Subject: palletizing robot arms for our flooring lines

We run the packing ends of flooring mills under contract. The machines belong to us, our own fitters look after them, and every repair comes out of our margin. We need a palletizing robot arm on its own pedestal, with a carton gripper. We would take 300 a year.

It lifts three cartons, lying side by side, from a roller conveyor and sets them down as one layer on an 800 mm wide pallet. A carton is 1,320 to 1,350 mm long, 265 mm wide, 80 to 120 mm high and weighs up to 30 kg. The conveyor has 60 mm rollers at 120 mm pitch. Cartons arrive a little askew along their length and must leave with their ends in line. We want 400 layers an hour with a quarter turn between conveyor and pallet. Stacks reach 1.8 m above the floor, with the pallet's centre 2.4 m from the machine's axis. Pallets may stand anywhere round the machine, so there must be no dead sector.

The rated load is 180 kg, gripper included, at 3,200 mm reach. The tool flange must follow ISO 9409-1-160-6-M10, as we have other grippers. The whole machine may weigh 2,000 kg, which is what our trucks lift. The halls are dusty and get hosed down, so the arm must meet IP65. We have a concrete floor, 400 V three-phase and air at 6 bar. We buy the control cabinet separately.

If an axis runs into its end stop at full speed, it should cost us a cheap part and not a gearbox. A power cut must drop neither the arm nor the cartons.

We aim at €50,000 without the cabinet. You have machining, gear cutting, sheet-metal, welding and printing in house, and foundries, forges, extruders, moulders and heat treaters as suppliers, so choose freely.

**Design reasoning**

## What 180 kg at 3.2 m asks

The reach is made up of a 350 mm shoulder offset, a 1,250 mm lower arm, a 1,350 mm forearm and a 250 mm wrist offset. The flange must stay level, so the wrist only moves parallel to itself and its load acts at the wrist pivot:

- Shoulder: 180 × 9.81 × 2.6 = 4.6 kN m. With the arm's own weight I estimate 10.8 kN m, to be tested.
- Elbow: 180 × 9.81 × 1.35 = 2.4 kN m, plus about 1 kN m for wrist and forearm.

The 600 mm pedestal puts the shoulder 1,350 mm above the floor. To hold the top layer of a 1.8 m stack 200 mm above its place, the forearm then lies about level. Without the pedestal it would have to rise some 30° above level, and the linkage allows 19°.

## Keeping cartons level, and turning past a full circle

| Question | Option | Verdict |
|---|---|---|
| Level flange | Driven tilt axis | Needs 180 × 9.81 × 0.25 = 440 N m. A drive like the flange's weighs 24 kg and adds 0.6 kN m at the shoulder, plus a motor to repair |
| | Two parallelograms | Chosen: links and bearings, no motor |
| Elbow drive | On the turntable, with a rod | The elbow turns 180°, so the rod would reach its dead centres |
| | At the elbow | Chosen; the lower arm carries the weight |
| Shoulder load | Motor alone | 10.8 kN m against 6.1 rated: a second, larger motor type |
| | Gas balancer | Chosen: 22 kN at a 238 mm lever takes 5.2 kN m |
| Swivel stop | Fixed | A 30 mm stop and a 56 mm bolt at 320 mm radius leave at most 345° |
| | Sliding dog | Chosen: 75 mm of travel each way allows ±185° |

## Four drives, two motor sizes

| Axis | Needs | Gets |
|---|---|---|
| Swivel, 170:1 | A quarter turn in about 1.5 s | 12 kN m peak on an estimated 3,700 kg m²: 1.4 s at 105°/s |
| Shoulder, 190:1 | 10.8 − 5.2 = 5.6 kN m | 6.1 rated, 17 peak, 95°/s |
| Elbow, 190:1 | about 3.4 kN m | 4.4 rated, 11 peak, 95°/s |
| Flange, 60:1 | Turn the layer during the swing | 0.48 rated, 1.4 peak, 300°/s |

The three main motors are identical, so one spare serves three axes. Cycloidal reducers with their own main bearings also form the joints. The swivel's reducer is hollow and is driven through a gear pair from a motor beside it, which leaves the middle free for cables. Twelve M16 screws hold each main carrier. At the elbow, the smallest circle, they pass 12 × 130 kN × 0.15 × 0.1 m = 23 kN m by friction, against 15.2 from the brake.

## A stop that costs one buffer

Each buffer is a screwed-in body that crushes once under a steady force. Bolts, dog and blocks behind it are made to survive.

| Axis | Buffer takes | Estimated energy |
|---|---|---|
| Swivel | 52 kN × 135 mm = 7.0 kJ | 6.2 kJ; the cabinet must cut the drive at contact, as on the other axes, or it adds up to 12 kN m × 135 / 320 = 5.1 kJ |
| Shoulder | 100 kN × 40 mm = 4.0 kJ | 3.5 kJ; driving down, the weight adds 5.6 kN m × 40 / 275 = 0.8 kJ, which is too much |
| Elbow | 50 kN × 28 mm = 1.4 kJ | 1.2 kJ; folding with the lower arm leant back, the weight adds 3.4 kN m × cos 32° × 28 / 260 = 0.3 kJ, more than is left |

A further buffer, on the elbow plate, stops the rising forearm before the upper parallelogram folds flat.

## Holding three cartons

Suction from above needs no space between cartons. Each carton gets eight 80 mm cups: 8 × 170 N = 1,360 N against 294 N of weight. A flow valve at every cup shuts off one that finds no carton. An air cylinder pulls a moving end jaw toward a fixed one, to 1,310 mm when empty, which is to bring the carton ends into line. Side guides 50.8 mm wide pass through the 60 mm roller gaps. They stand 908 mm apart, outside the pallet.

## Iron below, aluminium above

The 2,000 kg limit and the shoulder torque call for a light arm. Low down, weight costs the shoulder no torque, so iron gives stiffness there. At 300 a year sand patterns pay; permanent moulds for pieces this large would not. A carbon-fibre forearm would be lighter, but its hand work does not fit the price, and the drives carry a cast one.

| Pieces | Material | Process and what it asks |
|---|---|---|
| Base, turntable | Ductile iron | Sand cast on cores; draft, 3 mm stock on machined faces |
| Lower arm, forearm, elbow plate, rear link, rod forks, horn bracket, wrist housing, root fitting | A356 | Sand cast, seats milled |
| Pedestal | S235 | Cut, rolled, welded; top faced after welding |
| Swivel gears | 16MnCr5 | Hobbed, case hardened |
| Pivot pins, stop bolts, balancer pins | 42CrMo4 | Turned; pressed shanks ground |
| Pivot caps, tool flange, cable tube | C45 | Turned; the tube's seal track hardened and ground |
| Adapters, tip fitting | 6061-T6 | Turned |
| Gripper frame | 6061-T6 | Sawn sections, welded; deck laser cut |
| Jaws, side guides | 5052-H32 | Laser cut and bent |
| Base covers | ABS | Vacuum formed, routed |

The lower arm has open pockets over a closed box with 16 mm walls, because the swivel twists it. I estimate 47 MPa at peak torque, to be tested.

Motors, reducers, bearings, seals, buffers, balancer, cups and cylinder are bought. All five link pivots use the same pair of 40 × 68 × 19 mm taper roller bearings.

## Seven lines through the middle

Power, signal and air lines run under the base's web and up an 88.9 mm bore. About 1 m lies free between two clamps and takes the ±185° as twist, for which the lines have to be rated. At the elbow the last hose holder stands on the axis, so the hose spans the same gap at every angle. The hose to the gripper winds round the wrist drive.

## Building and servicing it

1. Weld, face and anchor the pedestal.
2. Join base, swivel reducer and turntable as one group, draw in the harness, and bolt the group down.
3. Add swivel motor, horn bracket, shoulder drive and lower arm, then the balancer.
4. Bond and pin the forearm, fit the elbow drive and plate, and hang it on the arm.
5. Fit wrist, links and gripper; fill with oil and set the zero positions.

A 280 mm hand hole in the pedestal reaches the swivel's oil drain. Covers come off sideways in halves.

## Check against the brief

| Target | Verdict |
|---|---|
| 180 kg at 3,200 mm | Reach met. Holding torque not shown: 5.6 of 6.1 kN m at the shoulder leaves 8% on estimated weights. The arm has to be weighed and the balancer's pull set to it, within what the shoulder's bearings take. At full speed 5.5 kW leaves only about 3 kN m; peak torque covers the rest, so motor heating is to be tested |
| 400 layers an hour (9 s) | To be tested; the planned moves add up to 7.2 s |
| Cartons and conveyor | Weight met: gripper (65 kg estimated) and cartons make 155 kg. Rollers open: guides have 4.6 mm a side, but beside 80 mm cartons they dip 39 mm below the roller tops, where they flare out to 949 mm, so the buyer must confirm at least 970 mm between the conveyor's frames. Askew cartons open: the jaws open to 1,360 mm, which leaves the longest only 10 mm, and at 560 mm wide they meet the outer cartons off centre. The clamp needs a longer stroke and jaws as wide as the layer, 795 mm; how far askew cartons come is still to be asked |
| 1.8 m stacks at 2.4 m | Met: 200 mm above the top layer's place the wrist is about 2,140 mm from the shoulder, of 2,600; at the first layer it is about 1,910 mm, with the forearm some 60° below level |
| No dead sector | Met, 370° |
| ISO flange | Met: six M10 on a 160 mm circle, 100 H7 recess, 10 mm pin hole |
| 2,000 kg | 1,650 kg estimated; to be weighed, as castings may come out heavier |
| IP65 arm | To be tested; O-rings, lip seals and gaskets are provided |
| Cheap crash | Partly missed. A stretched arm that drives down brings 3.5 + 0.8 = 4.3 kJ to the shoulder's buffer, which takes 4.0. It needs buffers of 120 kN, which take 4.8 kJ; stop bolt and lugs have to be worked out for that force. The elbow's buffers take 1.4 of 1.5 kJ; they need 60 kN, which takes 1.7 kJ, and pin and blocks a new sum. Some 4.5° past the hanging forearm the top rod's fork meets the elbow plate, with only the controller to prevent it. The elbow plate's buffer takes 1.4 kJ, too little for a shoulder that drives into it at full speed with 3.5 kJ. The flange has no hard stop to run into; past the controller's ±350° it would tear the gripper's hose and lines, not the gearbox. The elbow plate needs a buffer for each way the forearm turns, both sized for the shoulder's 3.5 kJ; this costs travel near the hanging forearm, and the load on links and elbow reducer has to be worked out |
| Power cut | Arm met: the shoulder brake holds 80 × 190 = 15.2 kN m against 10.8 even without the balancer, the elbow's as much against 3.4. Cartons to be tested: suction valves open without power, and non-return valves hold the vacuum |
| €50,000 | Not costed, which must be done from suppliers' quotes before release; like motors and pivots, sand castings and the cast forearm serve it |
| Concrete, 400 V, 6 bar | Supplies met: 400 V motors, 6 bar cylinder. Twelve M20 resin anchors hold the pedestal; their pull in a crash has to be worked out for the halls' concrete |

Two reducers have no margin. I estimate that a swivel crash tilts the elbow reducer with 8.7 of its rated 8.8 kN m. The balancer pulls beside the arm, and with the swivel's peak torque it brings the shoulder's bearings to about their 15 kN m rating. In a swivel crash the two may add up to 12.3 + 5.5 = 17.8 kN m, which is over it. Reducers of this kind usually bear about twice their rated tilting moment in an emergency stop, here 2 × 15 = 30 kN m. The supplier's figures for both reducers must be confirmed before release.

I have not yet put the elbow plate's new buffers and the stronger ones of shoulder and elbow into the model that follows, nor the clamp's longer stroke and wider jaws. They hold up its release, because until then a crash can cost more than a buffer, and askew cartons may stay out of line.

design.py (build123d, millimetres) builds the pieces and their assembly, and ends with product, the parts list, where each made piece names the folder of its shop programs. Part 1 of 5:

FILE: design.py
"""Four-axis palletizing robot, 180 kg at 3200 mm, on a pedestal, with a carton gripper.

Links are built in side view: x along the link, z along its joint axes toward the motor side.
A spot is a Location on a face whose z points out of that face; holes, seats and screws share spots.
"""
import functools
import math
from collections import namedtuple

from build123d import *


# ---------------------------------------------------------------- axes and pose
PEDESTAL_H = 600
SHOULDER = (-350, 750)  # from the middle of the base's underside
LOWER_ARM = 1250
FOREARM = 1350
TOOL = (-250, -250)  # tool face from the wrist pivot
REAR_CRANK = (500, 30)  # short side of the rear parallelogram: length, direction
FRONT_CRANK = (530, 137)  # short side of the upper parallelogram
LEVEL_Z = 160  # plane of both parallelograms
LOWER_ARM_ANGLE = 113.5
FOREARM_ANGLE = 222.5
GRIPPER_ANGLE = -54.5

# ---------------------------------------------------------------- shop sizes
# The aluminium castings come from the foundry heat treated to T6
IRON, CAST, BAR_ALU, SHEET_ALU = "ductile iron", "aluminium A356", "aluminium 6061-T6", "aluminium 5052-H32"
ABS, FOAM = "ABS", "foam"  # closed-cell EPDM
MILD, ALLOY, CASE, C45 = "mild steel S235", "alloy steel 42CrMo4", "case-hardening steel 16MnCr5", "steel C45"
STOCK = 3  # left on cast faces that are machined
DRAFT = 0.03  # slope of cast walls, 1.7 degrees
LEAD_IN = 0.8
EDGE_BREAK, FLAME_BREAK, CAST_BEVEL = 0.5, 1.5, 1.5  # off the edges that a hand meets: machined or laser cut, flame cut, cast
BREAK_RUN_OUT = 0.4  # the chamfer mill's point runs so far beside the edge
EXTRUDED_CORNER, POCKET_CORNER = 0.8, 12
SLIP, TIGHT, SHRUNK = 0.04, 0.04, 0.07  # on the shaft's diameter: a register's play, the interference of a light and of a heavy press fit
PITCH = {3: 0.5, 4: 0.7, 5: 0.8, 6: 1, 8: 1.25, 10: 1.5, 12: 1.75, 16: 2, 20: 2.5, 24: 3}
TAP_DRILL = {3: 2.5, 4: 3.3, 5: 4.2, 6: 5, 8: 6.8, 10: 8.5, 12: 10.2, 16: 14, 20: 17.5, 24: 21}
CLEAR = {3: 3.4, 4: 4.5, 5: 5.5, 6: 6.6, 8: 9, 10: 11, 12: 13.5, 16: 17.5, 20: 22, 24: 26}
HEAD = {3: 5.5, 4: 7, 5: 8.5, 6: 10, 8: 13, 10: 16, 12: 18, 16: 24}  # ISO 4762
KEY = {3: 2.5, 4: 3, 5: 4, 6: 5, 8: 6, 10: 8, 12: 10, 16: 14}
G14, G14_PITCH, G14_DRILL = 13.16, 1.337, 11.8  # G1/4, ISO 228

# ---------------------------------------------------------------- drives
Motor = namedtuple("Motor", "flange plate corner body length spigot pcd screw shaft reach key tip rotor angled plugs")
PLUG_LENGTH, PLUG_PITCH = {40: 90, 23: 60}, {40: 1.5, 23: 1}  # circular plugs M40 and M23
MAIN_MOTOR = Motor(192, 17, 250, 172, 300, 180, 215, 12, 32, 58, 10, 10, 100, True, (40, 23))  # IEC 60072 flange FF215
WRIST_MOTOR = Motor(120, 10, 150, 102, 195, 110, 130, 8, 19, 40, 6, 6, 60, False, (23, 23))  # IEC 60072 flange FF130
MOTOR_REGISTER, MOTOR_WAY = 6, 130  # a main motor's seat: depth of the register, bore under it
Bolts = namedtuple("Bolts", "pcd count m")
Reducer = namedtuple("Reducer", "od flange body length spigot spigot_h carrier race grip case_bolts carrier_bolts")
SWIVEL_GEAR = Reducer(520, 40, 450, 128, 450, 20, 380, 20, 40, Bolts(485, 16, 12), Bolts(290, 12, 16))
SHOULDER_GEAR = Reducer(470, 80, 0, 90, 370, 30, 330, 20, 66, Bolts(420, 16, 12), Bolts(270, 12, 16))
ELBOW_GEAR = Reducer(370, 40, 0, 50, 300, 70, 260, 20, 26, Bolts(336, 16, 12), Bolts(200, 12, 16))
WRIST_GEAR = Reducer(204, 82, 0, 88, 140, 6, 148, 10, 34, Bolts(182, 8, 8), Bolts(124, 6, 10))
SWIVEL_RATIO, ARM_RATIO, WRIST_RATIO = 49, 190, 60
MODULE, PINION_TEETH, CENTRE_TEETH, BACKLASH = 2.5, 30, 104, 0.15  # off each gear: 0.3 in the mesh, for what the quench distorts

# Cap screws are class 12.9. The carriers' M16 are tightened crosswise to 320 N m, 130 kN each, on dry faces: at a friction of 0.15 they pass
# 34, 32 and 23 kN m at swivel, shoulder and elbow, against 13.6, 17 and 15.2 from drive or brake. Their hardened washers press with 128 MPa.
# The cases' M12 take 125 N m in iron, and 100 N m in the elbow's aluminium, where they pass 22 kN m.
CARRIER_WASHER = (17, 40, 6)  # DIN 7349

# O-rings close each oil room at the reducer's case, at its carrier, at the motor and at the cable tube's foot.
Seal = namedtuple("Seal", "bore cord")
GROOVE = {2: (2.8, 1.5), 3: (4, 2.4)}  # width and depth for each cord: squeezed by 25 and 20%
SUMP_SEAL, HUB_SEAL, FLANGE_SEAL, ADAPTER_SEAL, TUBE_FOOT_SEAL = Seal(220, 3), Seal(160, 3), Seal(90, 3), Seal(150, 2), Seal(95, 3)
MOTOR_SEAL, WRIST_MOTOR_SEAL = Seal(MAIN_MOTOR.spigot, 2), Seal(WRIST_MOTOR.spigot, 2)

# ---------------------------------------------------------------- pedestal and base, heights above the base's underside
FLOOR_D, FLOOR_BORE, FLOOR_T = 1240, 700, 25.4
SHELL_D, SHELL_T = 820, 9.53
HAND_HOLE_D, HAND_HOLE_Z = 280, 320  # to the swivel's oil drain
TOP_D, TOP_BORE, TOP_T, TOP_STOCK = 1040, 760, 35, 38.1
FOOT_R, FOOT_FLAT, FOOT_H = 518, 470, 80
FOOT_PCD, FOOT_PAIR, FOOT_SEAT = 976, 9, 30
BASE_TOP, BASE_PLATE = 160, 34
COVER_T, COVER_TOP, COVER_BOTTOM, COVER_SEAM = 3.2, 282, 85, 2
COVER_R = (396, 425, 458)  # inside: hole, top, bottom
POST_PCD = 816
GAUGE_REACH = (21, 82)  # of the gauge cartridges, for the swivel and for the arm
NOTCH_DEPTH = 2  # of the V-grooves that their pointed plungers find
TUBE_D, TUBE_STOCK, TUBE_BORE = 100, 101.6, 88.9  # cable tube

# The lines in that tube: diameter, place, connector, place in the duct.
HARNESS = {"swivel": (14, (-20, 24), 0, (42, 110)), "shoulder": (14, (-20, -24), 0, (-42, 110)), "elbow": (14, (16, -14), 0, (-23, 128)),
           "wrist": (14, (16, 14), 0, (23, 128)), "data": (10, (-2, -14), 1, (-23, 110)), "gripper": (10, (-2, 14), 1, (23, 110)),
           "air": (8, (0, 27), 1, (42, 128))}
# They run in a channel under the base's web, over a tray, and up the tube to a clamp high on the turntable; nothing hangs below the foot.
# The swivel twists the 1 m between the clamps by 190 degrees a metre
CHANNEL_W, WEB_UNDER, TRAY_Z, TRAY_T = 112, 64, 12, 3.04
HARNESS_X, HARNESS_DROP, HARNESS_BEND = 310, 82, 90  # the clamp in the channel; how far the lines lie below the duct; their bend into the tube
CLAMP_T, BRACKET_Z, BRACKET_T, BRACKET_BEND, BRACKET_LEG = 20, 750, 7.94, 14, 80

# ---------------------------------------------------------------- end stops
# A one-shot buffer crushes under a steady force. The stretched, loaded arm at full speed brings 6.2 kJ to the swivel's (with rotor and gears),
# 3.5 kJ to the shoulder's and 1.2 kJ to the elbow's; they take 7, 4 and 1.4 kJ, and bolts, lugs and blocks bear their force.
# The swivel's brakes with 16.6 kN m over 26 degrees, which tilts the elbow's reducer with 8.7 kN m and the shoulder's with 12.3.
Buffer = namedtuple("Buffer", "d h stroke kn m stud")
SWIVEL_BUFFER, SHOULDER_BUFFER, ELBOW_BUFFER = Buffer(40, 180, 135, 52, 12, 18), Buffer(50, 60, 40, 100, 12, 18), Buffer(40, 45, 28, 50, 8, 23)
BOLT_D, BOLT_H, SHANK_D, SHANK_L = 56, 50, 50, 80  # stop bolts of swivel and shoulder; their pressed shank is also the balancer pins'
SWIVEL_STOP_R = 320
DOG_X, DOG_TRAVEL = -297, 75  # sliding stop that lets the swivel pass a full turn
DOG_BAR = (63.5, 90, 88.9)
DOG_NOSE, DOG_GROOVE = 30, (16, 20, 8)  # thickness; height of the foot, which passes under the buffers, width, depth
DOG_PAD, DOG_PLAY, ABUTMENT_TOP, ABUTMENT_T = 192, 0.5, 236, 30
KEEPER = (44.45, 400, 19.05)
PIN_D, PIN_H, PIN_SUNK, ELBOW_PIN_PAD = 40, 50, 5, 30  # the elbow's stop pin; radius of its boss
PIN_FOOT, PIN_PILOT = 60, (32, 10)
PIN_RIB_T, PIN_RIB_H, PIN_BOSS_H = 16, 70, 78  # rib and boss inside the forearm, from the pin's seat
BLOCK = (44.45, 60, 44.45)  # the elbow's buffer blocks
BLOCK_PIN = (16, 10, 16)  # takes a block's shear: diameter, length in the block, length in the casting

# ---------------------------------------------------------------- turntable
TABLE_SEAT = BASE_TOP + SWIVEL_GEAR.length
RIM_R, RIM_TOP = 434, 314
DECK_R, DECK_TOP, DECK_UNDER = 376, 388, 370
PAD_TOP = 400  # seat of the swivel motor, bosses of the board box
SWIVEL_MOTOR_ANGLE = 22
CHEEK_FAR, CHEEK_NEAR, CHEEK_WALL = -40, 270, 15
WELL_X, WELL_Z = -87, 118  # the open room behind the shoulder; a spindle of 160 reaches the swivel motor's seat in it
SHOULDER_MOTOR_Z = 55
HORN_FEET = ((-176, 950), (268, 760))
# The balancer pulls 22 kN close beside the arm: 45 MPa in its pins, and 5.5 kN m of tilt on the shoulder's bearings.
BALANCER_FOOT, BALANCER_CRANK, BALANCER_Z = (390, 560), (250, -105), -320
BALANCER_EYE, BALANCER_STROKE = 40, (-31, 299)  # it has stroke left when a shoulder buffer is crushed flat
PIN_BOSS, LOCK_GROOVE = 54, (45, 12, 42)  # radius round a pressed shank; groove for the set screw: place, width, diameter
FAR_WALL, FAR_WALL_MID = (-217, -295), -250
BIG_HOSE, SMALL_HOSE = 52, 36

# ---------------------------------------------------------------- arm
ARM_FACE, ARM_BACK = -130, -295
# Behind the floor of its open pockets the lower arm is a closed box, which bears the swivel's torsion with 1500 kN m/rad:
# 47 MPa at the drive's peak, against an endurance of 55, and 65 MPa when the swivel hits its buffer.
ARM_FLOOR, ARM_WALL = -190, 16
ARM_MID = (ARM_FACE + ARM_BACK) / 2
HUB_PLATE = 36
BLOCK_PAD, BOLT_PAD = 36, 32  # radii of the bosses under the buffer blocks and the stop bolt
SHOULDER_STOP = (275, -154.5, (-110, 32))  # radius, place of the bolt on the arm, places of the buffers
ELBOW_STOP = (260, -15, (-39, 151))
# The elbow plate's buffer stops the rising forearm, and is crushed flat 17 degrees before the upper parallelogram's dead centre.
LEVEL_STOP, LEVEL_LIMIT = (260, None, (55,)), 160
ELBOW_GAUGE = (193, 165, 90)  # radius, place on the lower arm, the elbow's angle at which it finds its notch
ROOT_FAR, ROOT_NEAR, ROOT_R = -80, 110, 208
ROOT_LANDS, ROOT_RIM, ROOT_FLANGE, BOND = (380, 330), 6, 201.5, 0.2
FOREARM_WALL = 9
RING_BORE, RING_D, RING_W, RING_Z = 250, 310, 25, 122  # crossed roller bearing of the elbow plate
RING_PINCH = 0.2  # its rings stand so far out of seat and journal, so that retainer and adapter clamp them
ADAPTER_D, ADAPTER_T, ADAPTER_SPIGOT = 266, 20, ADAPTER_SEAL.bore
ELBOW_MOTOR_Z = RING_Z + RING_W + ADAPTER_T
RETAINER_T = 6.35
LUG, WRIST_LUG = 32, 55  # half widths of what a fork straddles
FORK_GAP, FORK_OUT, EYE_R = 3, 30, 55  # a cheek's faces, from the lug's face
JOURNAL, STEP_D, CAP_D, CAP_T = 40, 50, 96, 10
TAPER_D, TAPER_W, TAPER_SEAT, SEAL_W = 68, 19, 28, 8  # bearing 32008 and its seal
TAPER_BORE = TAPER_D - TIGHT  # P7
SLEEVE_D = 88
ROD_D, ROD_WALL, ROD_BORE, ROD_FORK, ROD_SPIGOT = 50.8, 4.76, 44, 160, 60
WRIST_FLOOR, WRIST_ADAPTER_T, WRIST_MOTOR_Y, WRIST_BORE = -120, 14, -85, 156
FLANGE_D, FLANGE_RECESS, FLANGE_PCD = 200, 100, 160  # ISO 9409-1-160-6-M10
FLANGE_T = WRIST_FLOOR - WRIST_ADAPTER_T - WRIST_GEAR.length - TOOL[1]
RAIL_Y, RAIL, RAIL_SPAN, GUIDE, GUIDE_SPAN = -214, 38.1, (60, 540), 50.8, (440, 800)

# ---------------------------------------------------------------- boxes: width, length, depth
CONNECTOR_BOX, BOARD_BOX = (203.2, 203.2, 130), (127, 200, 63.5)
BOX_WALL, BOARD_BOX_FLOOR, LID_T = 4.76, 12, 7.94
BOX_RIM, BOX_RIM_T = 238, 7.94
BOX_GASKET, BOARD_GASKET = (5, 3.3), (3, 2)  # thickness: free, and when the lid seats on metal
DUCT, THIN_WALL = (152.4, 101.6, 76), 3.175
DUCT_Z, BOX_Z, BOX_PLATE_T = 100, 62, 9.53
ENTRY_X = 500  # the cable entry that shuts the duct
BOARD = (90, 130, 1.6)
STANDOFF_H = 10

# ---------------------------------------------------------------- gripper, from the tool face
DECK = (-640, 636, 560, 12.7)  # from, to, width, thickness
BEAM_W, BEAM_H, BEAM_WALL, BEAM_Y = 50.8, 101.6, 4.76, 248
SPACER_D, SPACER_WALL = 19.05, 4  # keeps the deck screws from crushing the rails
BAR, BAR_LENGTH, BAR_X = 50.8, 870, (-540, -180, 180, 540)
BAR_TOP = -DECK[3] - BEAM_H
END_T = 19.05
CUP_Y, CUP_H = range(-350, 351, 140), 60  # eight cups to each of three cartons
CUP_VALVE_H = 24  # a flow valve shuts off each cup that finds no carton, so that the others keep their vacuum
BAR_FLOOR = 9.5  # top and bottom of a cup bar, as thick as the threads in them are long
JAW_T, JAW_BEND, JAW_DROP, CLAMP_STROKE = 7.94, 14, 285, 50
FIXED_JAW_X, JAW_FLANGE = 650, 80
FINGER = (205, 15, 50)  # straight length, flare, length of the flare; the fingers pass between conveyor rollers, and outside an 800 mm pallet
CYLINDER = (-620, 110, 120, 54)  # front face, length, width, height
JAW_GAP = 1310  # shut; the jaws square cartons of 1320 to 1350
SLIDE_RAIL, CARRIAGE = (150, 23, 22), (84, 48, 40)  # profile rail size 25: length, width, height
SLIDE_X, SLIDE_Y = -561, 146

SIDE = Rot(90, 0, 0)  # stands a side view upright
UPRIGHT = Rot(-90, 0, 0)  # z up, seen from a side view
FLIP = Rot(180, 0, 0)
ALONG = Rot(0, 90, 0)  # z along a link
ON = (Align.CENTER, Align.CENTER, Align.MIN)
UNDER = (Align.CENTER, Align.CENTER, Align.MAX)


# ================================================================ tools of the drawing board
def polar(radius, angle, centre=(0, 0)):
    return (centre[0] + radius * math.cos(math.radians(angle)), centre[1] + radius * math.sin(math.radians(angle)))


def lift(z):
    return Pos(0, 0, z)


def circle(at, pcd, count, start=0):
    return [at * Rot(0, 0, start + 360 * k / count) * Pos(pcd / 2, 0) for k in range(count)]


def bolt_circle(at, bolts):
    return circle(at, bolts.pcd, bolts.count, 180 / bolts.count)


def outline(corners):
    """A closed wire through corners (x, y) or (x, y, radius)."""
    points, ends, edges = [Vector(c[0], c[1]) for c in corners], [], []
    for k, (corner, p) in enumerate(zip(corners, points)):
        a, b = (points[k - 1] - p).normalized(), (points[(k + 1) % len(points)] - p).normalized()
        r, half = corner[2] if len(corner) > 2 else 0, math.radians(a.get_angle(b)) / 2
        ends.append((p + a * (r / math.tan(half)), p + (a + b).normalized() * (r / math.sin(half) - r), p + b * (r / math.tan(half))) if r else (p,))
    for k, end in enumerate(ends):
        edges.append(Edge.make_line(ends[k - 1][-1], end[0]))
        if len(end) > 1:
            edges.append(Edge.make_three_point_arc(*end))
    return Wire(edges)


def turned(profile, at=Location()):
    """The half section (r, z[, radius]) revolved about z."""
    return at * Solid.revolve(Plane.XZ * Face(outline(profile)), 360, Axis.Z)


def bevelled(profile):
    """A half section whose corners (r, z, size) are chamfered."""
    out = []
    for k, (r, z, *size) in enumerate(profile):
        ways = [(Vector(*other[:2]) - Vector(r, z)).normalized() for other in (profile[k - 1], profile[(k + 1) % len(profile)])]
        out += [(r + way.X * size[0], z + way.Y * size[0]) for way in ways] if size else [(r, z)]
    return out


def prism(across, sides, z0, z1, at=Location()):
    """A hexagon or octagon of that width across flats."""
    return at * slab([polar(across / 2 / math.cos(math.pi / sides), (k + 0.5) * 360 / sides) for k in range(sides)], z0, z1)


def rectangle(w, h, radius=0, centre=(0, 0)):
    return [(centre[0] + x * w / 2, centre[1] + y * h / 2, radius) for x, y in ((-1, -1), (1, -1), (1, 1), (-1, 1))]


def ring(bore, d, z0, z1, at=Location()):
    return turned([(bore / 2, z0), (d / 2, z0), (d / 2, z1), (bore / 2, z1)], at)


def boss(at, r, z0, z1, edge=3):
    """A cast boss of radius r at its end z1, with draft back to z0."""
    return turned([(0, z0), (r + DRAFT * abs(z1 - z0), z0), (r, z1, edge), (0, z1)], at)


def side_boss(at, r, z0, z1):
    """A cast boss that lies in the parting; its end is a flat cone, for draft."""
    return turned([(0, z0), (r, z0), (r, z1 - 1.5), (0, z1)], at)


def barrel(at, r, z0, parting, z1, edge=5):
    """A cast eye of radius r on the parting, with draft both ways."""
    return turned([(0, z0), (r - DRAFT * (parting - z0), z0, edge), (r, parting), (r - DRAFT * (z1 - parting), z1, edge), (0, z1)], at)


def inset(corners, by):
    """The corners of the outline that lies so far inside."""
    points, out = [Vector(c[0], c[1]) for c in corners], []
    hand = math.copysign(1, sum(points[k - 1].cross(p).Z for k, p in enumerate(points)))
    for k, (corner, p) in enumerate(zip(corners, points)):
        a, b = (p - points[k - 1]).normalized(), (points[(k + 1) % len(points)] - p).normalized()
        q = p + Vector(0, 0, hand).cross(a + b) * (by / (1 + a.dot(b)))
        out.append((q.X, q.Y, corner[2] - by * math.copysign(1, hand * a.cross(b).Z) if corner[2:] and corner[2] else 0))
    return out


def slab(corners, z0, z1):
    return Solid.extrude(lift(z0) * Face(outline(corners)), (0, 0, z1 - z0))


def drafted(corners, z0, z1, edge=0, slope=DRAFT):
    """The outline at z0, extruded to z1 with draft, and rounded there."""
    solid = Solid.make_loft([lift(z0) * outline(corners), lift(z1) * outline(inset(corners, slope * abs(z1 - z0)))], ruled=True)
    return solid.fillet(edge, solid.faces().sort_by(Axis.Z)[-1 if z1 > z0 else 0].edges()) if edge else solid


def arc(centre, radius, start, end, count, inset):
    return [(*polar(radius, start + (end - start) * k / (count - 1), centre), inset) for k in range(count)]


# How a cast flank falls in from the parting to its face: poles of (share of the height, share of the inset).
DOME = ((0, 0), (0.55, 0.08), (0.93, 0.3), (1, 1))
ROUND = ((0, 0), (0.8, 0.17), (1, 0.2), (1, 0.3), (1, 1))
TAPER = ((0, 0), (1, 0.1))


def pillow(points, parting, *flanks, wall=0):
    """A flowing cast body. points (x, y, inset) run anticlockwise round its outline on the parting;
    each flank (z, shape) falls in by the inset toward a flat face at z. With wall: the room inside."""
    count, spots = len(points), [Vector(x, y) for x, y, _ in points]
    long = [(spots[(k + 1) % count] - spots[k]).length for k in range(count)]

    def heading(row, k):
        before, after = long[k - 1], long[k]
        return ((row[k] - row[k - 1]) * (after / before) + (row[(k + 1) % count] - row[k]) * (before / after)) / (before + after)

    ways = [heading(spots, k) for k in range(count)]

    def spans(z, share):
        row = [p + Vector(0, 0, 1).cross(way).normalized() * (wall + share * point[2]) + Vector(0, 0, z) for p, way, point in zip(spots, ways, points)]
        handles = [heading(row, k) / (3 * ways[k].length ** 1.5) for k in range(count)]
        return [(row[k - 1], row[k - 1] + handles[k - 1] * long[k - 1], row[k] - handles[k] * long[k - 1], row[k]) for k in range(count)]

    faces = []
    for z, shape in flanks:
        levels = [spans(parting + rise * (z - parting), share) for rise, share in shape]
        faces += [Face.make_bezier_surface([list(level[k]) for level in levels]) for k in range(count)]
        faces.append(Face(Wire([Edge.make_bezier(*span) for span in levels[-1]])))
    return Solid(Shell(faces)).fix()


def limb(rows, wall=0, at=Location()):
    """A smooth solid lofted along X through rows (x, y0, y1, z0, z1, n[, mid]). A section is four conic quarters,
    widest at mid and with draft both ways; n: 2 an ellipse, 7 nearly square. With wall: the room inside."""
    rows = [(r[0], r[1] + wall, r[2] - wall, r[3] + wall, r[4] - wall, r[5], r[6] if len(r) > 6 else (r[3] + r[4]) / 2) for r in rows]
    rates = [[(v - u) / (b[0] - a[0]) for u, v in zip(a, b)] for a, b in zip(rows, rows[1:])]
    slopes = [rates[0], *([2 * p * q / (p + q) if p * q > 0 else 0 for p, q in zip(a, b)] for a, b in zip(rates, rates[1:])), rates[-1]]
    quarters = ((1, 3), (1, 4), (2, 4), (2, 3))

    def poles(row, side, end):
        x, middle, mid = row[0], (row[1] + row[2]) / 2, row[6]
        return [(x, row[side], mid), (x, row[side] + math.copysign(DRAFT * (row[end] - mid), middle - row[side]), row[end]), (x, middle, row[end])]

    def weights(row):
        full = 2 ** (-1 / row[5])
        return [1, (full - 0.5) / (1 - full), 1]

    faces = [Face(Wire([Edge.make_bezier(*poles(row, *q), weights=weights(row)) for q in quarters])) for row in (rows[0], rows[-1])]
    for a, b, p, q in zip(rows, rows[1:], slopes, slopes[1:]):
        third = (b[0] - a[0]) / 3
        span = (a, [u + third * s for u, s in zip(a, p)], [u - third * s for u, s in zip(b, q)], b)
        faces += [Face.make_bezier_surface([poles(row, *quarter) for row in span], [weights(row) for row in span]) for quarter in quarters]
    return at * Solid(Shell(faces)).fix()


# A hole goes in at its spot. tap: (d, pitch, depth); flat: a counterbore or spot face; ream: finished size; sink: countersink.
Hole = namedtuple("Hole", "spot d depth tap flat ream sink", defaults=(None, False, None, 0))
# A milled seat has its floor at the spot and is high deep. clear: the diameter within which nothing is cut;
# run: length of a slot along x; fit: "bore" or "boss" is the wall that locates, and has a lead-in;
# line: how deep the boring head goes from this side where two bores are cut in line.
Seat = namedtuple("Seat", "name spot d high clear fit run line", defaults=(0, None, 0, None))

# A milled pocket has its floor at the spot, and is longer along y.
Pocket = namedtuple("Pocket", "name spot w length high")
# A V-groove of 90 degrees is sunk into the face at its spot, and runs along x. ramps: strokes of the cutter to full depth.
Notch = namedtuple("Notch", "name spot run ramps", defaults=(4,))
# A tongue, t thick and long along x, is left standing on its spot when a step is milled off each side of a bar w wide.
Tongue = namedtuple("Tongue", "name spot t length w high")
# A milled chamfer round the face at its spot. shape: corners, or a diameter; side: 1 round a rim, -1 round an opening.
Break = namedtuple("Break", "name spot shape side size", defaults=(1, EDGE_BREAK))
# The same round a hole in a curved wall. rim: points of the hole's edge, seen from its spot.
Saddle = namedtuple("Saddle", "name spot rim size")


def tapped(spots, m, depth, pitch=None):
    drill = G14_DRILL if m == G14 else m - pitch if pitch else TAP_DRILL[m]
    pitch = G14_PITCH if m == G14 else pitch or PITCH[m]
    return [Hole(s, drill, depth + math.ceil(2 * pitch), (m, pitch, depth)) for s in spots]


def plain(spots, d, depth):
    return [Hole(s, d, depth + 1) for s in spots]


def sunk(spots, d, high):
    return [Hole(s * lift(high), d, high, flat=True) for s in spots]


def reamed(spots, d, depth):
    return [Hole(s, d - (0.2 if d < 13 else 0.5), depth + 1, ream=d) for s in spots]


def bore_of(hole):
    r, point = hole.d / 2, 0 if hole.flat else 0.3 * hole.d
    if hole.tap:
        mouth = [(hole.tap[0] / 2, 0), (hole.tap[0] / 2, -hole.tap[2]), (r, -hole.tap[2])]
    elif hole.ream:
        mouth = [(hole.ream / 2, 0), (hole.ream / 2, -hole.depth)]
    else:
        mouth = [(hole.sink / 2, 0), (r, r - hole.sink / 2)] if hole.sink else [(r, 0)]
    return turned([(0, 0), *mouth, (r, -hole.depth), (0, -hole.depth - point)], hole.spot)


def chip_of(edge):
    """What an edge break takes off."""
    within, beside, deep = edge.side * (edge.size + BREAK_RUN_OUT), edge.side * BREAK_RUN_OUT, edge.size + BREAK_RUN_OUT
    if not isinstance(edge.shape, list):
        r = edge.shape / 2
        return turned([(r - within, BREAK_RUN_OUT), (r + beside, -deep), (r + beside, BREAK_RUN_OUT)], edge.spot)
    cone = Solid.make_loft([lift(BREAK_RUN_OUT) * outline(inset(edge.shape, within)), lift(-deep) * outline(inset(edge.shape, -beside))], ruled=True)
    return edge.spot * (slab(inset(edge.shape, -2 * beside), -deep, BREAK_RUN_OUT) - cone if edge.side > 0 else cone)


def on_saddle(edge, point, rise):
    """The place on a saddle's chamfer so far above a point of its rim."""
    return point + Vector(point.X, point.Y).normalized() * (edge.size + rise) + Vector(0, 0, rise)


def sawn_edges(span, faces):
    """Grooves beside both ends of a profile along x, whose flanks break its sawn edges. faces: (spot, width)."""
    beside = NOTCH_DEPTH - EDGE_BREAK
    return [Notch("break the sawn edge", face * Pos(x, 0) * Rot(0, 0, 90), w + 2, 1) for face, w in faces for x in (span[0] - beside, span[1] + beside)]


def room_of(seat):
    if isinstance(seat, Break):
        return chip_of(seat)
    if isinstance(seat, Saddle):
        heights = [p.Z for p in seat.rim]
        rims = [[on_saddle(seat, p, z - p.Z) for p in seat.rim] for z in (min(heights) - 3 * seat.size, max(heights) + 1)]
        return seat.spot * Solid.make_loft([Wire([Edge.make_spline(rim, periodic=True, parameters=list(range(len(rim) + 1)))]) for rim in rims], ruled=True)
    if isinstance(seat, Tongue):
        return [seat.spot * slab(rectangle(seat.length + 2, seat.w / 2, centre=(0, way * (seat.t / 2 + seat.w / 4))), 0, seat.high) for way in (1, -1)]
    if isinstance(seat, Pocket):
        return seat.spot * slab(rectangle(seat.w, seat.length, POCKET_CORNER), 0, seat.high)
    if isinstance(seat, Notch):
        flank = [(0, -NOTCH_DEPTH), (NOTCH_DEPTH + 0.5, 0.5)]
        groove = Solid.extrude(Plane.YZ.offset(-seat.run / 2) * Face(outline([*flank, (-NOTCH_DEPTH - 0.5, 0.5)])), (seat.run, 0, 0))
        end = Solid.revolve(Plane.YZ * Face(outline([*flank, (0, 0.5)])), 180, Axis.Z)
        return seat.spot * groove.fuse(*(Rot(0, 0, a) * Pos(-seat.run / 2, 0) * end for a in (0, 180)))
    r, inner, h = seat.d / 2, seat.clear / 2, seat.high
    if seat.run:
        x = seat.run / 2
        wire = Wire([Edge.make_line((-x, -r), (x, -r)), Edge.make_three_point_arc((x, -r), (x + r, 0), (x, r)), Edge.make_line((x, r), (-x, r)),
                     Edge.make_three_point_arc((-x, r), (-x - r, 0), (-x, -r))])
        return seat.spot * Solid.extrude(Face(wire), (0, 0, h))
    outer = [(r, h - LEAD_IN), (r + LEAD_IN, h)] if seat.fit == "bore" else [(r, h)]
    within = [(inner - LEAD_IN, h), (inner, h - LEAD_IN)] if seat.fit == "boss" else [(inner, h)]
    return turned([(inner, 0), (r, 0), *outer, *within], seat.spot)


def machine(seats=(), holes=()):
    """Cuts seats, counterbores and holes from the piece that is being built."""
    for seat in seats:
        add(room_of(seat), clean=False, mode=Mode.SUBTRACT)
    for size in sorted({h.d for h in holes}, reverse=True):
        add([bore_of(h) for h in holes if h.d == size], clean=False, mode=Mode.SUBTRACT)


def gear_face(teeth):
    """Involute teeth of 20 degrees, one of them on +x."""
    pitch = MODULE * teeth / 2
    base, root, tip = pitch * math.cos(math.radians(20)), pitch - 1.25 * MODULE, pitch + MODULE
    involute = lambda r: math.degrees(math.tan(a := math.acos(min(base / r, 1))) - a)
    half = lambda r: 90 / teeth - math.degrees(BACKLASH / 2 / pitch) + involute(pitch) - involute(r)
    edges = []
    for k in range(teeth):
        a = 360 * k / teeth
        up, down = ([polar(r, a + way * half(r)) for r in (root, pitch, tip)] for way in (-1, 1))
        edges += [Edge.make_three_point_arc(*up), Edge.make_line(up[2], down[2]), Edge.make_three_point_arc(*down[::-1]),
                  Edge.make_line(down[0], polar(root, a + 360 / teeth - half(root)))]
    return Face(Wire(edges))


# ================================================================ features that several pieces share
def lug_seats(at):
    """Both faces of a lug, and its seats for two taper roller bearings and their seals."""
    faces = [at * turn * lift(LUG) for turn in (Location(), FLIP)]
    return [*(Seat("lug face", f, 104, STOCK + 1, 40) for f in faces), Seat("bearing shoulder", at * lift(-6), 61, LUG + 6, 40),
            *(Seat("bearing seat P7", f * lift(-TAPER_SEAT), TAPER_BORE, TAPER_SEAT, 40, "bore") for f in faces)]


def fork_seats(at, lug=LUG):
    faces = [at * turn * lift(lug + FORK_OUT) for turn in (Location(), FLIP)]
    lines = (0, 2 * (lug + FORK_OUT) - 0.3) if lug == LUG else (None, None)  # the wrist's fork is wider than the boring head reaches
    return [*(Seat("cheek face", f, 2 * EYE_R + 6, STOCK + 4, 30) for f in faces),
            *(Seat("pin bore H7", f * lift(-FORK_OUT), STEP_D, FORK_OUT, 30, "bore", line=line) for f, line in zip(faces, lines))]


def pin_screws(at):
    return circle(at, 74, 4, 45)


def fork_holes(at, lug=LUG):
    return tapped(pin_screws(at * lift(lug + FORK_OUT)), 6, 14)


def cored_hole(at, d, reach=120):
    return ring(0, d, -reach, reach, at)


def buffer_places(at, stop, buffer):
    """Where the feet of a joint's two buffers stand; their x points at what strikes them."""
    radius, _, angles = stop
    return [at * Rot(0, 0, a) * Pos(radius, 0) * Rot(0, 0, turn) * Pos(-buffer.h, 0) for a, turn in zip(angles, (90, -90))]


def buffer_face(foot, width, under, high):
    """The upright face that a buffer stands on, cut with the side of an end mill."""
    return Seat("face for a buffer", foot * Pos(10, 0, -under) * Rot(0, 0, 90), 20, high, run=width)


def buffer_holes(feet, buffer):
    return tapped([at * ALONG for at in feet], buffer.m, buffer.stud + 3)


def shank_seats(what, at, face, clear):
    return [Seat(f"face for the {what}", at, face, STOCK + 3), Seat(f"bore for the {what} H7", at * lift(-SHANK_L - 1), SHANK_D, SHANK_L + 1, clear, "bore")]


def pin_lock(seat, angle):
    """Where the set screw goes in that keeps a balancer pin in its seat."""
    return seat * lift(-LOCK_GROOVE[0]) * Rot(0, 0, -angle) * ALONG * lift(PIN_BOSS)


def lock_holes(lock):
    return tapped([lock], 10, 33)


def block_screws(places, z=0):
    return [p * Pos(0, y, z) for p in places for y in (-18, 18)]


def motor_seats(axis, at):
    return [Seat(f"face for the {axis} motor", at, MAIN_MOTOR.corner + 6, STOCK + 1, 110), rebate(at, MOTOR_SEAL, 110),
            Seat(f"register of the {axis} motor H7", at * lift(-MOTOR_REGISTER), MAIN_MOTOR.spigot, MOTOR_REGISTER - rebate_size(MOTOR_SEAL)[1], 110, "bore")]


def motor_screws(at, motor=MAIN_MOTOR):
    return circle(at, motor.pcd, 4, 45)


def stop_pin_holes(spot, thread=28):
    floor = spot * lift(-PIN_PILOT[1])
    return [*sunk([spot], PIN_FOOT + 4, PIN_SUNK + STOCK + 1), *sunk([floor], *PIN_PILOT), *tapped([floor], 16, thread)]


def block_holes(places):
    return [*tapped(block_screws(places), 10, 24), *reamed(places, BLOCK_PIN[0], BLOCK_PIN[2] + 1)]


def notch(spot, centre, length):
    """It points at the joint's centre. The plunger of a gauge cartridge rides down one flank and up the other, and is deepest at the axis's zero."""
    face = Plane(spot)
    return Notch("zero notch", Location(Plane(face.origin, Vector(centre).project_to_plane(face) - face.origin, face.z_dir)), length)


def rebate_size(seal, on_spigot=True):
    """Diameter and depth of the step that an O-ring lies in: round a spigot, or against the step's wall."""
    width, depth = GROOVE[seal.cord]
    return seal.bore + 2 * (width if on_spigot else seal.cord), depth


def rebate(face, seal, clear, on_spigot=True):
    d, depth = rebate_size(seal, on_spigot)
    return Seat("rebate for an O-ring", face * lift(-depth), d, depth, clear)


def rebated_mouth(seal, z):
    """The same in a half section, from the face at z into the register."""
    d, depth = rebate_size(seal)
    return [(d / 2, z), (d / 2, z - depth), (seal.bore / 2, z - depth, 0.3)]


def dowel_spot(at, gear):
    return at * Pos(gear.carrier_bolts.pcd / 2, 0)


# ================================================================ pedestal
ANCHORS = circle(lift(FLOOR_T), 1120, 12)
ANCHOR_HOLES = plain(ANCHORS, CLEAR[20], FLOOR_T)
FOOT_BOLTS = [Rot(0, 0, 45 + 90 * k + a) * Pos(FOOT_PCD / 2, 0) for k in range(4) for a in (-FOOT_PAIR, FOOT_PAIR)]
FOOT_PINS = circle(Location(), FOOT_PCD, 2, 45)
TOP_RING_HOLES = [*tapped(FOOT_BOLTS, 24, TOP_T + 6), *reamed(FOOT_PINS, 20, 24)]
TOP_RING_SEATS = [Seat("face for the base", Location(), TOP_D + 6, TOP_STOCK - TOP_T, 870),  # cut after welding
                  Break("upper rim", Location(), TOP_D, 1, FLAME_BREAK)]
TOP_RING_BREAKS = [Break("lower rim", lift(-TOP_T) * FLIP, TOP_D, 1, FLAME_BREAK)]
FLOOR_BREAKS = [Break("rim", lift(FLOOR_T), FLOOR_D, 1, FLAME_BREAK), Break("opening", lift(FLOOR_T), FLOOR_BORE, -1, FLAME_BREAK)]
SHELL_H = PEDESTAL_H - FLOOR_T - TOP_T
HAND_HOLE_RIM = [Vector(0, v, SHELL_D / 2).rotate(Axis.Y, math.degrees(2 * s / (SHELL_D - SHELL_T)))
                 for s, v in (polar(HAND_HOLE_D / 2, 5 * k) for k in range(72))]
HAND_HOLE_BREAK = Saddle("hand hole", lift(HAND_HOLE_Z) * UPRIGHT, HAND_HOLE_RIM, FLAME_BREAK)


def make_floor_plate():
    with BuildPart() as plate:
        with BuildSketch():
            Circle(FLOOR_D / 2)
            Circle(FLOOR_BORE / 2, mode=Mode.SUBTRACT)
        extrude(amount=FLOOR_T)
        machine(FLOOR_BREAKS, ANCHOR_HOLES)
    return plate.part


def make_pedestal_shell():
    with BuildPart() as shell:
        with BuildSketch():
            Circle(SHELL_D / 2)
            Circle(SHELL_D / 2 - SHELL_T, mode=Mode.SUBTRACT)
        extrude(amount=SHELL_H)
        # The hand hole is round in the flat, and its edge points at the axis.
        rim = [polar(HAND_HOLE_D / 2, 15 * k, (0, HAND_HOLE_Z)) for k in range(24)]
        rims = [[(y * math.tan(2 * s / (SHELL_D - SHELL_T)), y, z) for s, z in rim] for y in (SHELL_D / 2 - 50, SHELL_D / 2 + 5)]
        add(Solid.make_loft([Wire([Edge.make_spline(points, periodic=True, parameters=list(range(25)))]) for points in rims], ruled=True), mode=Mode.SUBTRACT)
        machine([HAND_HOLE_BREAK])
    return shell.part


def make_top_ring():
    with BuildPart() as plate:
        with BuildSketch(Plane.XY.offset(-TOP_T)):
            Circle(TOP_D / 2)
            Circle(TOP_BORE / 2, mode=Mode.SUBTRACT)
        extrude(amount=TOP_STOCK)
        machine([*TOP_RING_BREAKS, *TOP_RING_SEATS], TOP_RING_HOLES)
    return plate.part


# ================================================================ base
BASE_UNDER = lift(BASE_TOP - BASE_PLATE) * FLIP
COVER_SCREWS = [s for a in (53, 127) for s in circle(lift(COVER_TOP), POST_PCD, 2, a)]
SWIVEL_NOTCH = Pos(0, POST_PCD / 2, COVER_TOP)
SUMP = rebate(lift(BASE_TOP), SUMP_SEAL, 80, on_spigot=False)  # it also leads the oil to the drain
BASE_RIM = BASE_TOP + 5
DOG = Pos(DOG_X, 0, DOG_PAD - DOG_GROOVE[0] - DOG_PLAY)
ABUTMENT_Y = DOG_TRAVEL + DOG_NOSE / 2 + SWIVEL_BUFFER.h
DOG_BUFFER_Z = 22  # above the pad
DOG_BUFFERS = [Pos(DOG_X, way * ABUTMENT_Y, DOG_PAD + DOG_BUFFER_Z) * Rot(0, 0, -way * 90) for way in (-1, 1)]
# The buffers' threads go through the abutments, and are drilled, tapped and gauged from behind.
ABUTMENT_BACKS = [at * Rot(0, 0, 180) * Pos(ABUTMENT_T, 0) * ALONG for at in DOG_BUFFERS]
ABUTMENT_LEDGE = DOG_PAD + 8
KEEPERS = circle(Pos(DOG_X, 0, DOG_PAD), DOG_BAR[0] - 2 * (DOG_GROOVE[2] - DOG_PLAY) + KEEPER[0], 2)
KEEPER_SCREWS = [Pos(3, y) for y in range(-175, 176, 70)]
BOX_FACE = Location(Plane((FOOT_FLAT, 0, 0), x_dir=(0, 1, 0), z_dir=(1, 0, 0)))  # x across, y up
BASE_EARTH = BOX_FACE * Pos(170, 20)
BOX_SCREWS = [Pos(x, y) for x in (-130, 130) for y in (16, 38)]
STOP_PAD = [(x, way * y, r) for way in (1, -1) for x, y, r in ((-228, 352, 16), (-258, 352, 16), (-340, 270, 60), (-376, 205, 40))[::way]]
STOP_POCKET = [(x, way * y, r) for way in (1, -1) for x, y, r in ((-247, 308, 12), (-274, 308, 12), (-325, 257, 40), (-357, 200, 30))[::way]]
TRAY_SCREWS = [Pos(x, way * (CHANNEL_W / 2 + 14), TRAY_Z) * FLIP for x in (205, 360) for way in (1, -1)]
BASE_DRAIN = BASE_UNDER * Pos(0, -95)
BASE_SEATS = [
    Seat("foot", FLIP, 2 * FOOT_R + 6, STOCK + 1, 880),
    Seat("rim of the reducer seat", lift(BASE_RIM), 420, STOCK + 1, 360),
    Seat("reducer seat H7", lift(BASE_TOP), SWIVEL_GEAR.carrier, 5, 80, "bore"),
    SUMP,
    Seat("cable tube bore H7", lift(BASE_TOP - BASE_PLATE - 4), TUBE_D, BASE_PLATE + 4 - SUMP.high, 80, "bore"),
    *(Seat("face for a buffer", DOG * Pos(0, way * (ABUTMENT_Y - 18)), 36, ABUTMENT_TOP + 1 - DOG.position.Z, run=140) for way in (-1, 1)),
    *(Seat("back of an abutment", Pos(DOG_X - 8, way * (ABUTMENT_Y + ABUTMENT_T + 18), ABUTMENT_LEDGE), 36, ABUTMENT_TOP + 1 - ABUTMENT_LEDGE, run=32)
      for way in (-1, 1)),
    Seat("pad for the keepers", Pos(DOG_X, 0, DOG_PAD) * Rot(0, 0, 90), 170, STOCK + 1, run=2 * ABUTMENT_Y - 172),
    Seat("way of the dog", DOG * Rot(0, 0, 90), DOG_BAR[0] + 2 * DOG_PLAY, DOG_GROOVE[0] + DOG_PLAY, run=2 * ABUTMENT_Y - DOG_BAR[0] - 4),
    notch(SWIVEL_NOTCH, (0, 0, 0), 28),
    Seat("flat for the connector box", Pos(FOOT_FLAT + 10, 0, FOOT_H - 1) * Rot(0, 0, 90) * FLIP, 20, FOOT_H, run=450),
]
BASE_HOLES = [
    *sunk([s * lift(FOOT_SEAT) for s in FOOT_BOLTS], 48, STOCK + 1), *plain([s * lift(FOOT_SEAT) for s in FOOT_BOLTS], CLEAR[24], FOOT_SEAT + STOCK),
    *reamed([s * FLIP for s in FOOT_PINS], 20, FOOT_SEAT + 5),
    *sunk(bolt_circle(BASE_UNDER, SWIVEL_GEAR.carrier_bolts), CARRIER_WASHER[1] + 2, STOCK),
    *plain(bolt_circle(BASE_UNDER, SWIVEL_GEAR.carrier_bolts), CLEAR[16], BASE_PLATE + STOCK),
    *reamed([dowel_spot(lift(BASE_TOP), SWIVEL_GEAR)], 10, 12),
    *sunk([BASE_DRAIN], 30, STOCK), *tapped([BASE_DRAIN], 16, 14, 1.5), *plain([BASE_DRAIN], 8, BASE_PLATE),
    *sunk([*COVER_SCREWS, SWIVEL_NOTCH], 30, STOCK + 1), *tapped(COVER_SCREWS, 6, 14), *sunk(TRAY_SCREWS, 32, STOCK + 1), *tapped(TRAY_SCREWS, 6, 15),
    *tapped([at * s for at in KEEPERS for s in KEEPER_SCREWS], 10, 24), *tapped(ABUTMENT_BACKS, SWIVEL_BUFFER.m, ABUTMENT_T + 4),
    *tapped([*(BOX_FACE * s for s in BOX_SCREWS), BASE_EARTH], 8, 14),
]


def harness_window():  # the harness dives through the web here
    return drafted(rectangle(94, CHANNEL_W - 6, 12, (382, 0)), WEB_UNDER - 2, FOOT_H + 25)


@functools.cache
def base_casting():
    under = BASE_TOP - BASE_PLATE - 2
    with BuildPart() as base:
        add(turned([(47, under), (175, under, 10), (182, WEB_UNDER, 8), (436, WEB_UNDER, 12), (446, -STOCK), (FOOT_R, -STOCK),
                    (FOOT_R - 1, 28, 8), (466, FOOT_H, 8), (210, FOOT_H, 10),
                    (204, BASE_RIM + STOCK), (186, BASE_RIM + STOCK), (184, BASE_TOP + STOCK), (47, BASE_TOP + STOCK)]))
        # Four flats; the rear one is machined for the connector box.
        add(drafted([(-FOOT_FLAT, -FOOT_FLAT), (FOOT_FLAT + 4, -FOOT_FLAT), (FOOT_FLAT + 4, FOOT_FLAT), (-FOOT_FLAT, FOOT_FLAT)], -STOCK, 200),
            mode=Mode.INTERSECT)
        pocket = drafted([(448, -112, 26), (600, -112, 26), (600, 112, 26), (448, 112, 26)], FOOT_H + 5, FOOT_SEAT + 2, 4)
        add([Rot(0, 0, 45 + 90 * k) * pocket for k in range(4)], mode=Mode.SUBTRACT)
        add(drafted(rectangle(80, 120, 30, (-FOOT_FLAT - 26, 0)), FOOT_H + 5, 44, 6), mode=Mode.SUBTRACT)  # oval recess in the front flat
        rib = drafted([(178, -9), (452, -9), (452, 9), (178, 9)], 70, 8, 3)
        add([Rot(0, 0, 45 + 90 * k + a) * rib for k in range(4) for a in (-FOOT_PAIR, FOOT_PAIR)])
        add([boss(s * lift(-COVER_TOP), 11, FOOT_H - 5, COVER_TOP + STOCK, 2) for s in (*COVER_SCREWS, SWIVEL_NOTCH)])  # posts
        # A hollow pad carries the sliding stop between two abutments
        add(drafted(STOP_PAD, FOOT_H - 5, ABUTMENT_TOP))
        add(drafted(rectangle(170, 2 * (ABUTMENT_Y - STOCK), centre=(DOG_X, 0)), ABUTMENT_TOP + 1, DOG_PAD + STOCK), mode=Mode.SUBTRACT)
        add(drafted(STOP_POCKET, 60, DOG_PAD - 35, 6), mode=Mode.SUBTRACT)
        add([Rot(0, 0, way * (135 + FOOT_PAIR)) * drafted(rectangle(124, 24, centre=(358, 0)), DOG_PAD - 30, 58) for way in (1, -1)])  # its ribs
        # Two ribs are the sides of the harness channel; its clamp sits between lips on them
        add([drafted(rectangle(264, 18, centre=(316, way * (CHANNEL_W / 2 + 9))), 70, TRAY_Z + 2, 3) for way in (1, -1)])
        add([drafted(rectangle(14, 16, 4, (HARNESS_X + x * (CLAMP_T / 2 + 7), y * (CHANNEL_W / 2 + 2))), 70, TRAY_Z + 6) for x in (1, -1) for y in (1, -1)])
        add([boss(s, 14, TRAY_Z - 70, STOCK, 2) for s in TRAY_SCREWS])
        add(harness_window(), mode=Mode.SUBTRACT)
    return base.part


def make_base():
    with BuildPart() as base:
        add(base_casting())
        machine(BASE_SEATS, BASE_HOLES)
    return base.part


COVER_BEND = 6
COVER_SEATS = [Seat("opening", lift(COVER_TOP + COVER_T + 0.6) * FLIP, 2 * COVER_R[0], COVER_T + 1.6, 2 * COVER_R[0] - 38),
               Seat("way for the harness", Pos(COVER_R[2] - 6, 0, 150) * Rot(0, 0, 90) * FLIP, 36, 150 - COVER_BOTTOM + 1, run=96),
               Seat("way for the gauge", SWIVEL_NOTCH * Pos(0, -6, COVER_T + 0.6) * FLIP, 26, COVER_T + 1.6, run=36)]  # 3 degrees each way


def cover_seats(side):
    """Only the far cover lets the swivel's gauge through."""
    return COVER_SEATS if side > 0 else COVER_SEATS[:2]


def cover_holes(side):
    """Wide, so that the cover can grow with heat."""
    return plain([s * lift(COVER_T) for s in COVER_SCREWS if side * s.position.Y > 0], 8.5, COVER_T)


def cover_half(side):
    """Each half slides off sideways, with the turntable in place."""
    hole, top, bottom = COVER_R
    lean = math.atan2(bottom - top, COVER_TOP - COVER_BOTTOM)
    with BuildPart() as cover:
        add(turned([(hole, COVER_TOP), (top, COVER_TOP, COVER_BEND), (bottom, COVER_BOTTOM), (bottom + COVER_T / math.cos(lean), COVER_BOTTOM),
                    (top + COVER_T * math.tan(math.pi / 4 - lean / 2), COVER_TOP + COVER_T, COVER_BEND + COVER_T), (hole, COVER_TOP + COVER_T)]))
        split(bisect_by=Plane((0, side * COVER_SEAM / 2, 0), z_dir=(0, side, 0)))
        machine(cover_seats(side)[1:], cover_holes(side))
    return cover.part

def make_near_cover():
    return cover_half(-1)


def make_far_cover():
    return cover_half(1)


# ================================================================ turntable
CHEEK = [(-330, 322, 40), (-150, 312, 6), (50, 312, 6), (240, 312, 6), (335, 322, 18), (356, 380, 20), (372, 428, 20), (420, 456, 22), (418, 530, 22),
         (400, 615, 24), (345, 648, 22), (219, 670, 20),
         (89, 726, 20), (-38, 812, 22), (-140, 896, 26), (*polar(234, 65, SHOULDER), 34), (*polar(234, 95, SHOULDER), 48), (*polar(234, 125, SHOULDER), 60),
         (*polar(234, 155, SHOULDER), 70),
         (*polar(234, 185, SHOULDER), 76), (*polar(234, 212, SHOULDER), 80), (-474, 525, 84), (-400, 420, 92), (-372, 355, 80)]
RECESS = [(-495, 760, 8), (-460, 645, 8), (-364, 582, 8), (-228, 570, 8), (-118, 596, 8), (-88, 671, 8), (-136, 797, 8), (-226, 888, 8),
          (-346, 914, 8), (-455, 862, 8)]
SHOULDER_AXIS = SIDE * Pos(*SHOULDER)
SHOULDER_SEAT = SHOULDER_AXIS * lift(CHEEK_FAR) * FLIP
STOP_LUG_Z = ARM_FACE + 5
SHOULDER_BUFFERS = [at * FLIP for at in buffer_places(SHOULDER_AXIS * lift(STOP_LUG_Z + SHOULDER_BUFFER.d / 2), SHOULDER_STOP, SHOULDER_BUFFER)]
STOP_LUG = [(STOCK + 3, -32, 6), (STOCK + 3, 36, 6), (-68, 52, 10), (-68, -6, 20), (-30, -32, 20)]  # from its buffer's foot; y is toward the axis
SHOULDER_NOTCH = SHOULDER_BUFFERS[1] * Pos(-42, 12, SHOULDER_BUFFER.d / 2 - STOCK)
UNDER_PRINT, RING_MOUTH = 270, (272, 362)  # where the hollows under the deck begin; radii of the outer one
TABLE_UNDER = lift(TABLE_SEAT) * FLIP
SWIVEL_MOTOR = Pos(*polar(MODULE * (PINION_TEETH + CENTRE_TEETH) / 2, SWIVEL_MOTOR_ANGLE), PAD_TOP)
TUBE_SEAL, TUBE_BOSS = (TUBE_D, 120, 12), PAD_TOP - 1  # the seal lies flush in a raised boss, so that water and dust run off
SWIVEL_PIN = Pos(SWIVEL_STOP_R, 0, TABLE_SEAT + 2) * FLIP
BRACKET_SCREWS = [Pos(WELL_X, y, BRACKET_Z - BRACKET_LEG + 20) * ALONG for y in (-36, 14)]
BOARD_BOX_AT = Pos(319, 25, PAD_TOP)
BOARD_BOX_SCREWS = [Pos(0, y) for y in (-88, 88)]
HORN_PADS = [Pos(*foot, LEVEL_Z) * UPRIGHT for foot in HORN_FEET]  # in side view
HORN_PAD_TOPS = [rectangle(88, 86, 3, (0, 7)), rectangle(108, 72, 3)]
HORN_SCREWS = [pad * Pos(x, 0) for pad, row in zip(HORN_PADS, ((-22, 4), (-6, 20))) for x in row]
HORN_DOWELS = [pad * Pos(x, 0) for pad, x in zip(HORN_PADS, (26, -32))]
BALANCER_SEAT = SIDE * Pos(*BALANCER_FOOT, FAR_WALL[1]) * FLIP
BALANCER_BOSS = PIN_BOSS - 6
FOOT_LOCK = pin_lock(BALANCER_SEAT, 43)
TABLE_HOLDERS = [Rot(0, 0, a) * Pos(414, 0, RIM_TOP) * Rot(0, 0, -90) for a in (14, -72, 166)]
LIFTING_PADS = [SIDE * Pos(x, 530, CHEEK_NEAR + 8) for x in (-18, 136)]
LIFTING_SEAT = (30, 2)  # diameter, depth
LIFTING_HOLES = [pad * Pos(0, y, -LIFTING_SEAT[1]) for pad in LIFTING_PADS for y in (-75, 90)]  # for the fork-lift pockets
BOSS_SCREW = SIDE * Pos(360, 580, CHEEK_NEAR + 6)  # shuts the thread for a hose bracket
BOSS_HOLE = BOSS_SCREW * Pos(-12, -55, 2)  # the bracket's second thread stays open
TABLE_FILLER = Pos(*polar(170, 110), DECK_TOP - 1)
TABLE_GAUGE = SWIVEL_NOTCH * lift(RIM_TOP - COVER_TOP)
SHOULDER_DRAIN, SHOULDER_FILLER = (SHOULDER_AXIS * Pos(*polar(r, a), SHOULDER_MOTOR_Z) for r, a in ((112, -90), (146, 45)))
HORN_PAD_SEATS = [*(Seat("pad for the horn", SIDE * pad, 136, STOCK + 3) for pad in HORN_PADS),
                  *(Break("pad for the horn", SIDE * pad, top) for pad, top in zip(HORN_PADS, HORN_PAD_TOPS))]
TURNTABLE_SEATS = [
    Seat("face for the swivel reducer", TABLE_UNDER, 568, STOCK + 1, 430),
    Seat("register of the swivel reducer H7", TABLE_UNDER * lift(-22), SWIVEL_GEAR.spigot, 22, 430, "bore"),
    Seat("seal seat H8", lift(PAD_TOP + STOCK + 1) * FLIP, TUBE_SEAL[1], PAD_TOP + STOCK + 1 - DECK_UNDER, 90, "bore"),
    Pocket("face for the swivel motor", SWIVEL_MOTOR * Rot(0, 0, 90), MAIN_MOTOR.flange + 10, MAIN_MOTOR.flange + 40, STOCK + 1),
    *motor_seats("swivel", SWIVEL_MOTOR)[1:],
    Seat("face for the shoulder reducer", SHOULDER_SEAT, SHOULDER_GEAR.od + 6, STOCK + 1, 350),
    Seat("register of the shoulder reducer H7", SHOULDER_SEAT * lift(-32), SHOULDER_GEAR.spigot, 32, 350, "bore"),
    *motor_seats("shoulder", SHOULDER_AXIS * lift(SHOULDER_MOTOR_Z)),
    *(buffer_face(at, 70, SHOULDER_BUFFER.d / 2 + 3, SHOULDER_BUFFER.d + 4) for at in SHOULDER_BUFFERS),
    *shank_seats("balancer pin", BALANCER_SEAT, 2 * PIN_BOSS, 0), *shank_seats("stop bolt", SWIVEL_PIN, 2 * PIN_BOSS - 16, 0),
    notch(SHOULDER_NOTCH, SHOULDER_AXIS.position, 10),
    Break("boss of the balancer pin", BALANCER_SEAT, 2 * (BALANCER_BOSS - DRAFT * (FAR_WALL_MID - FAR_WALL[1]))),
    *(Break("spot face on a lifting pad", s * lift(LIFTING_SEAT[1]), LIFTING_SEAT[0], -1) for s in LIFTING_HOLES),
]
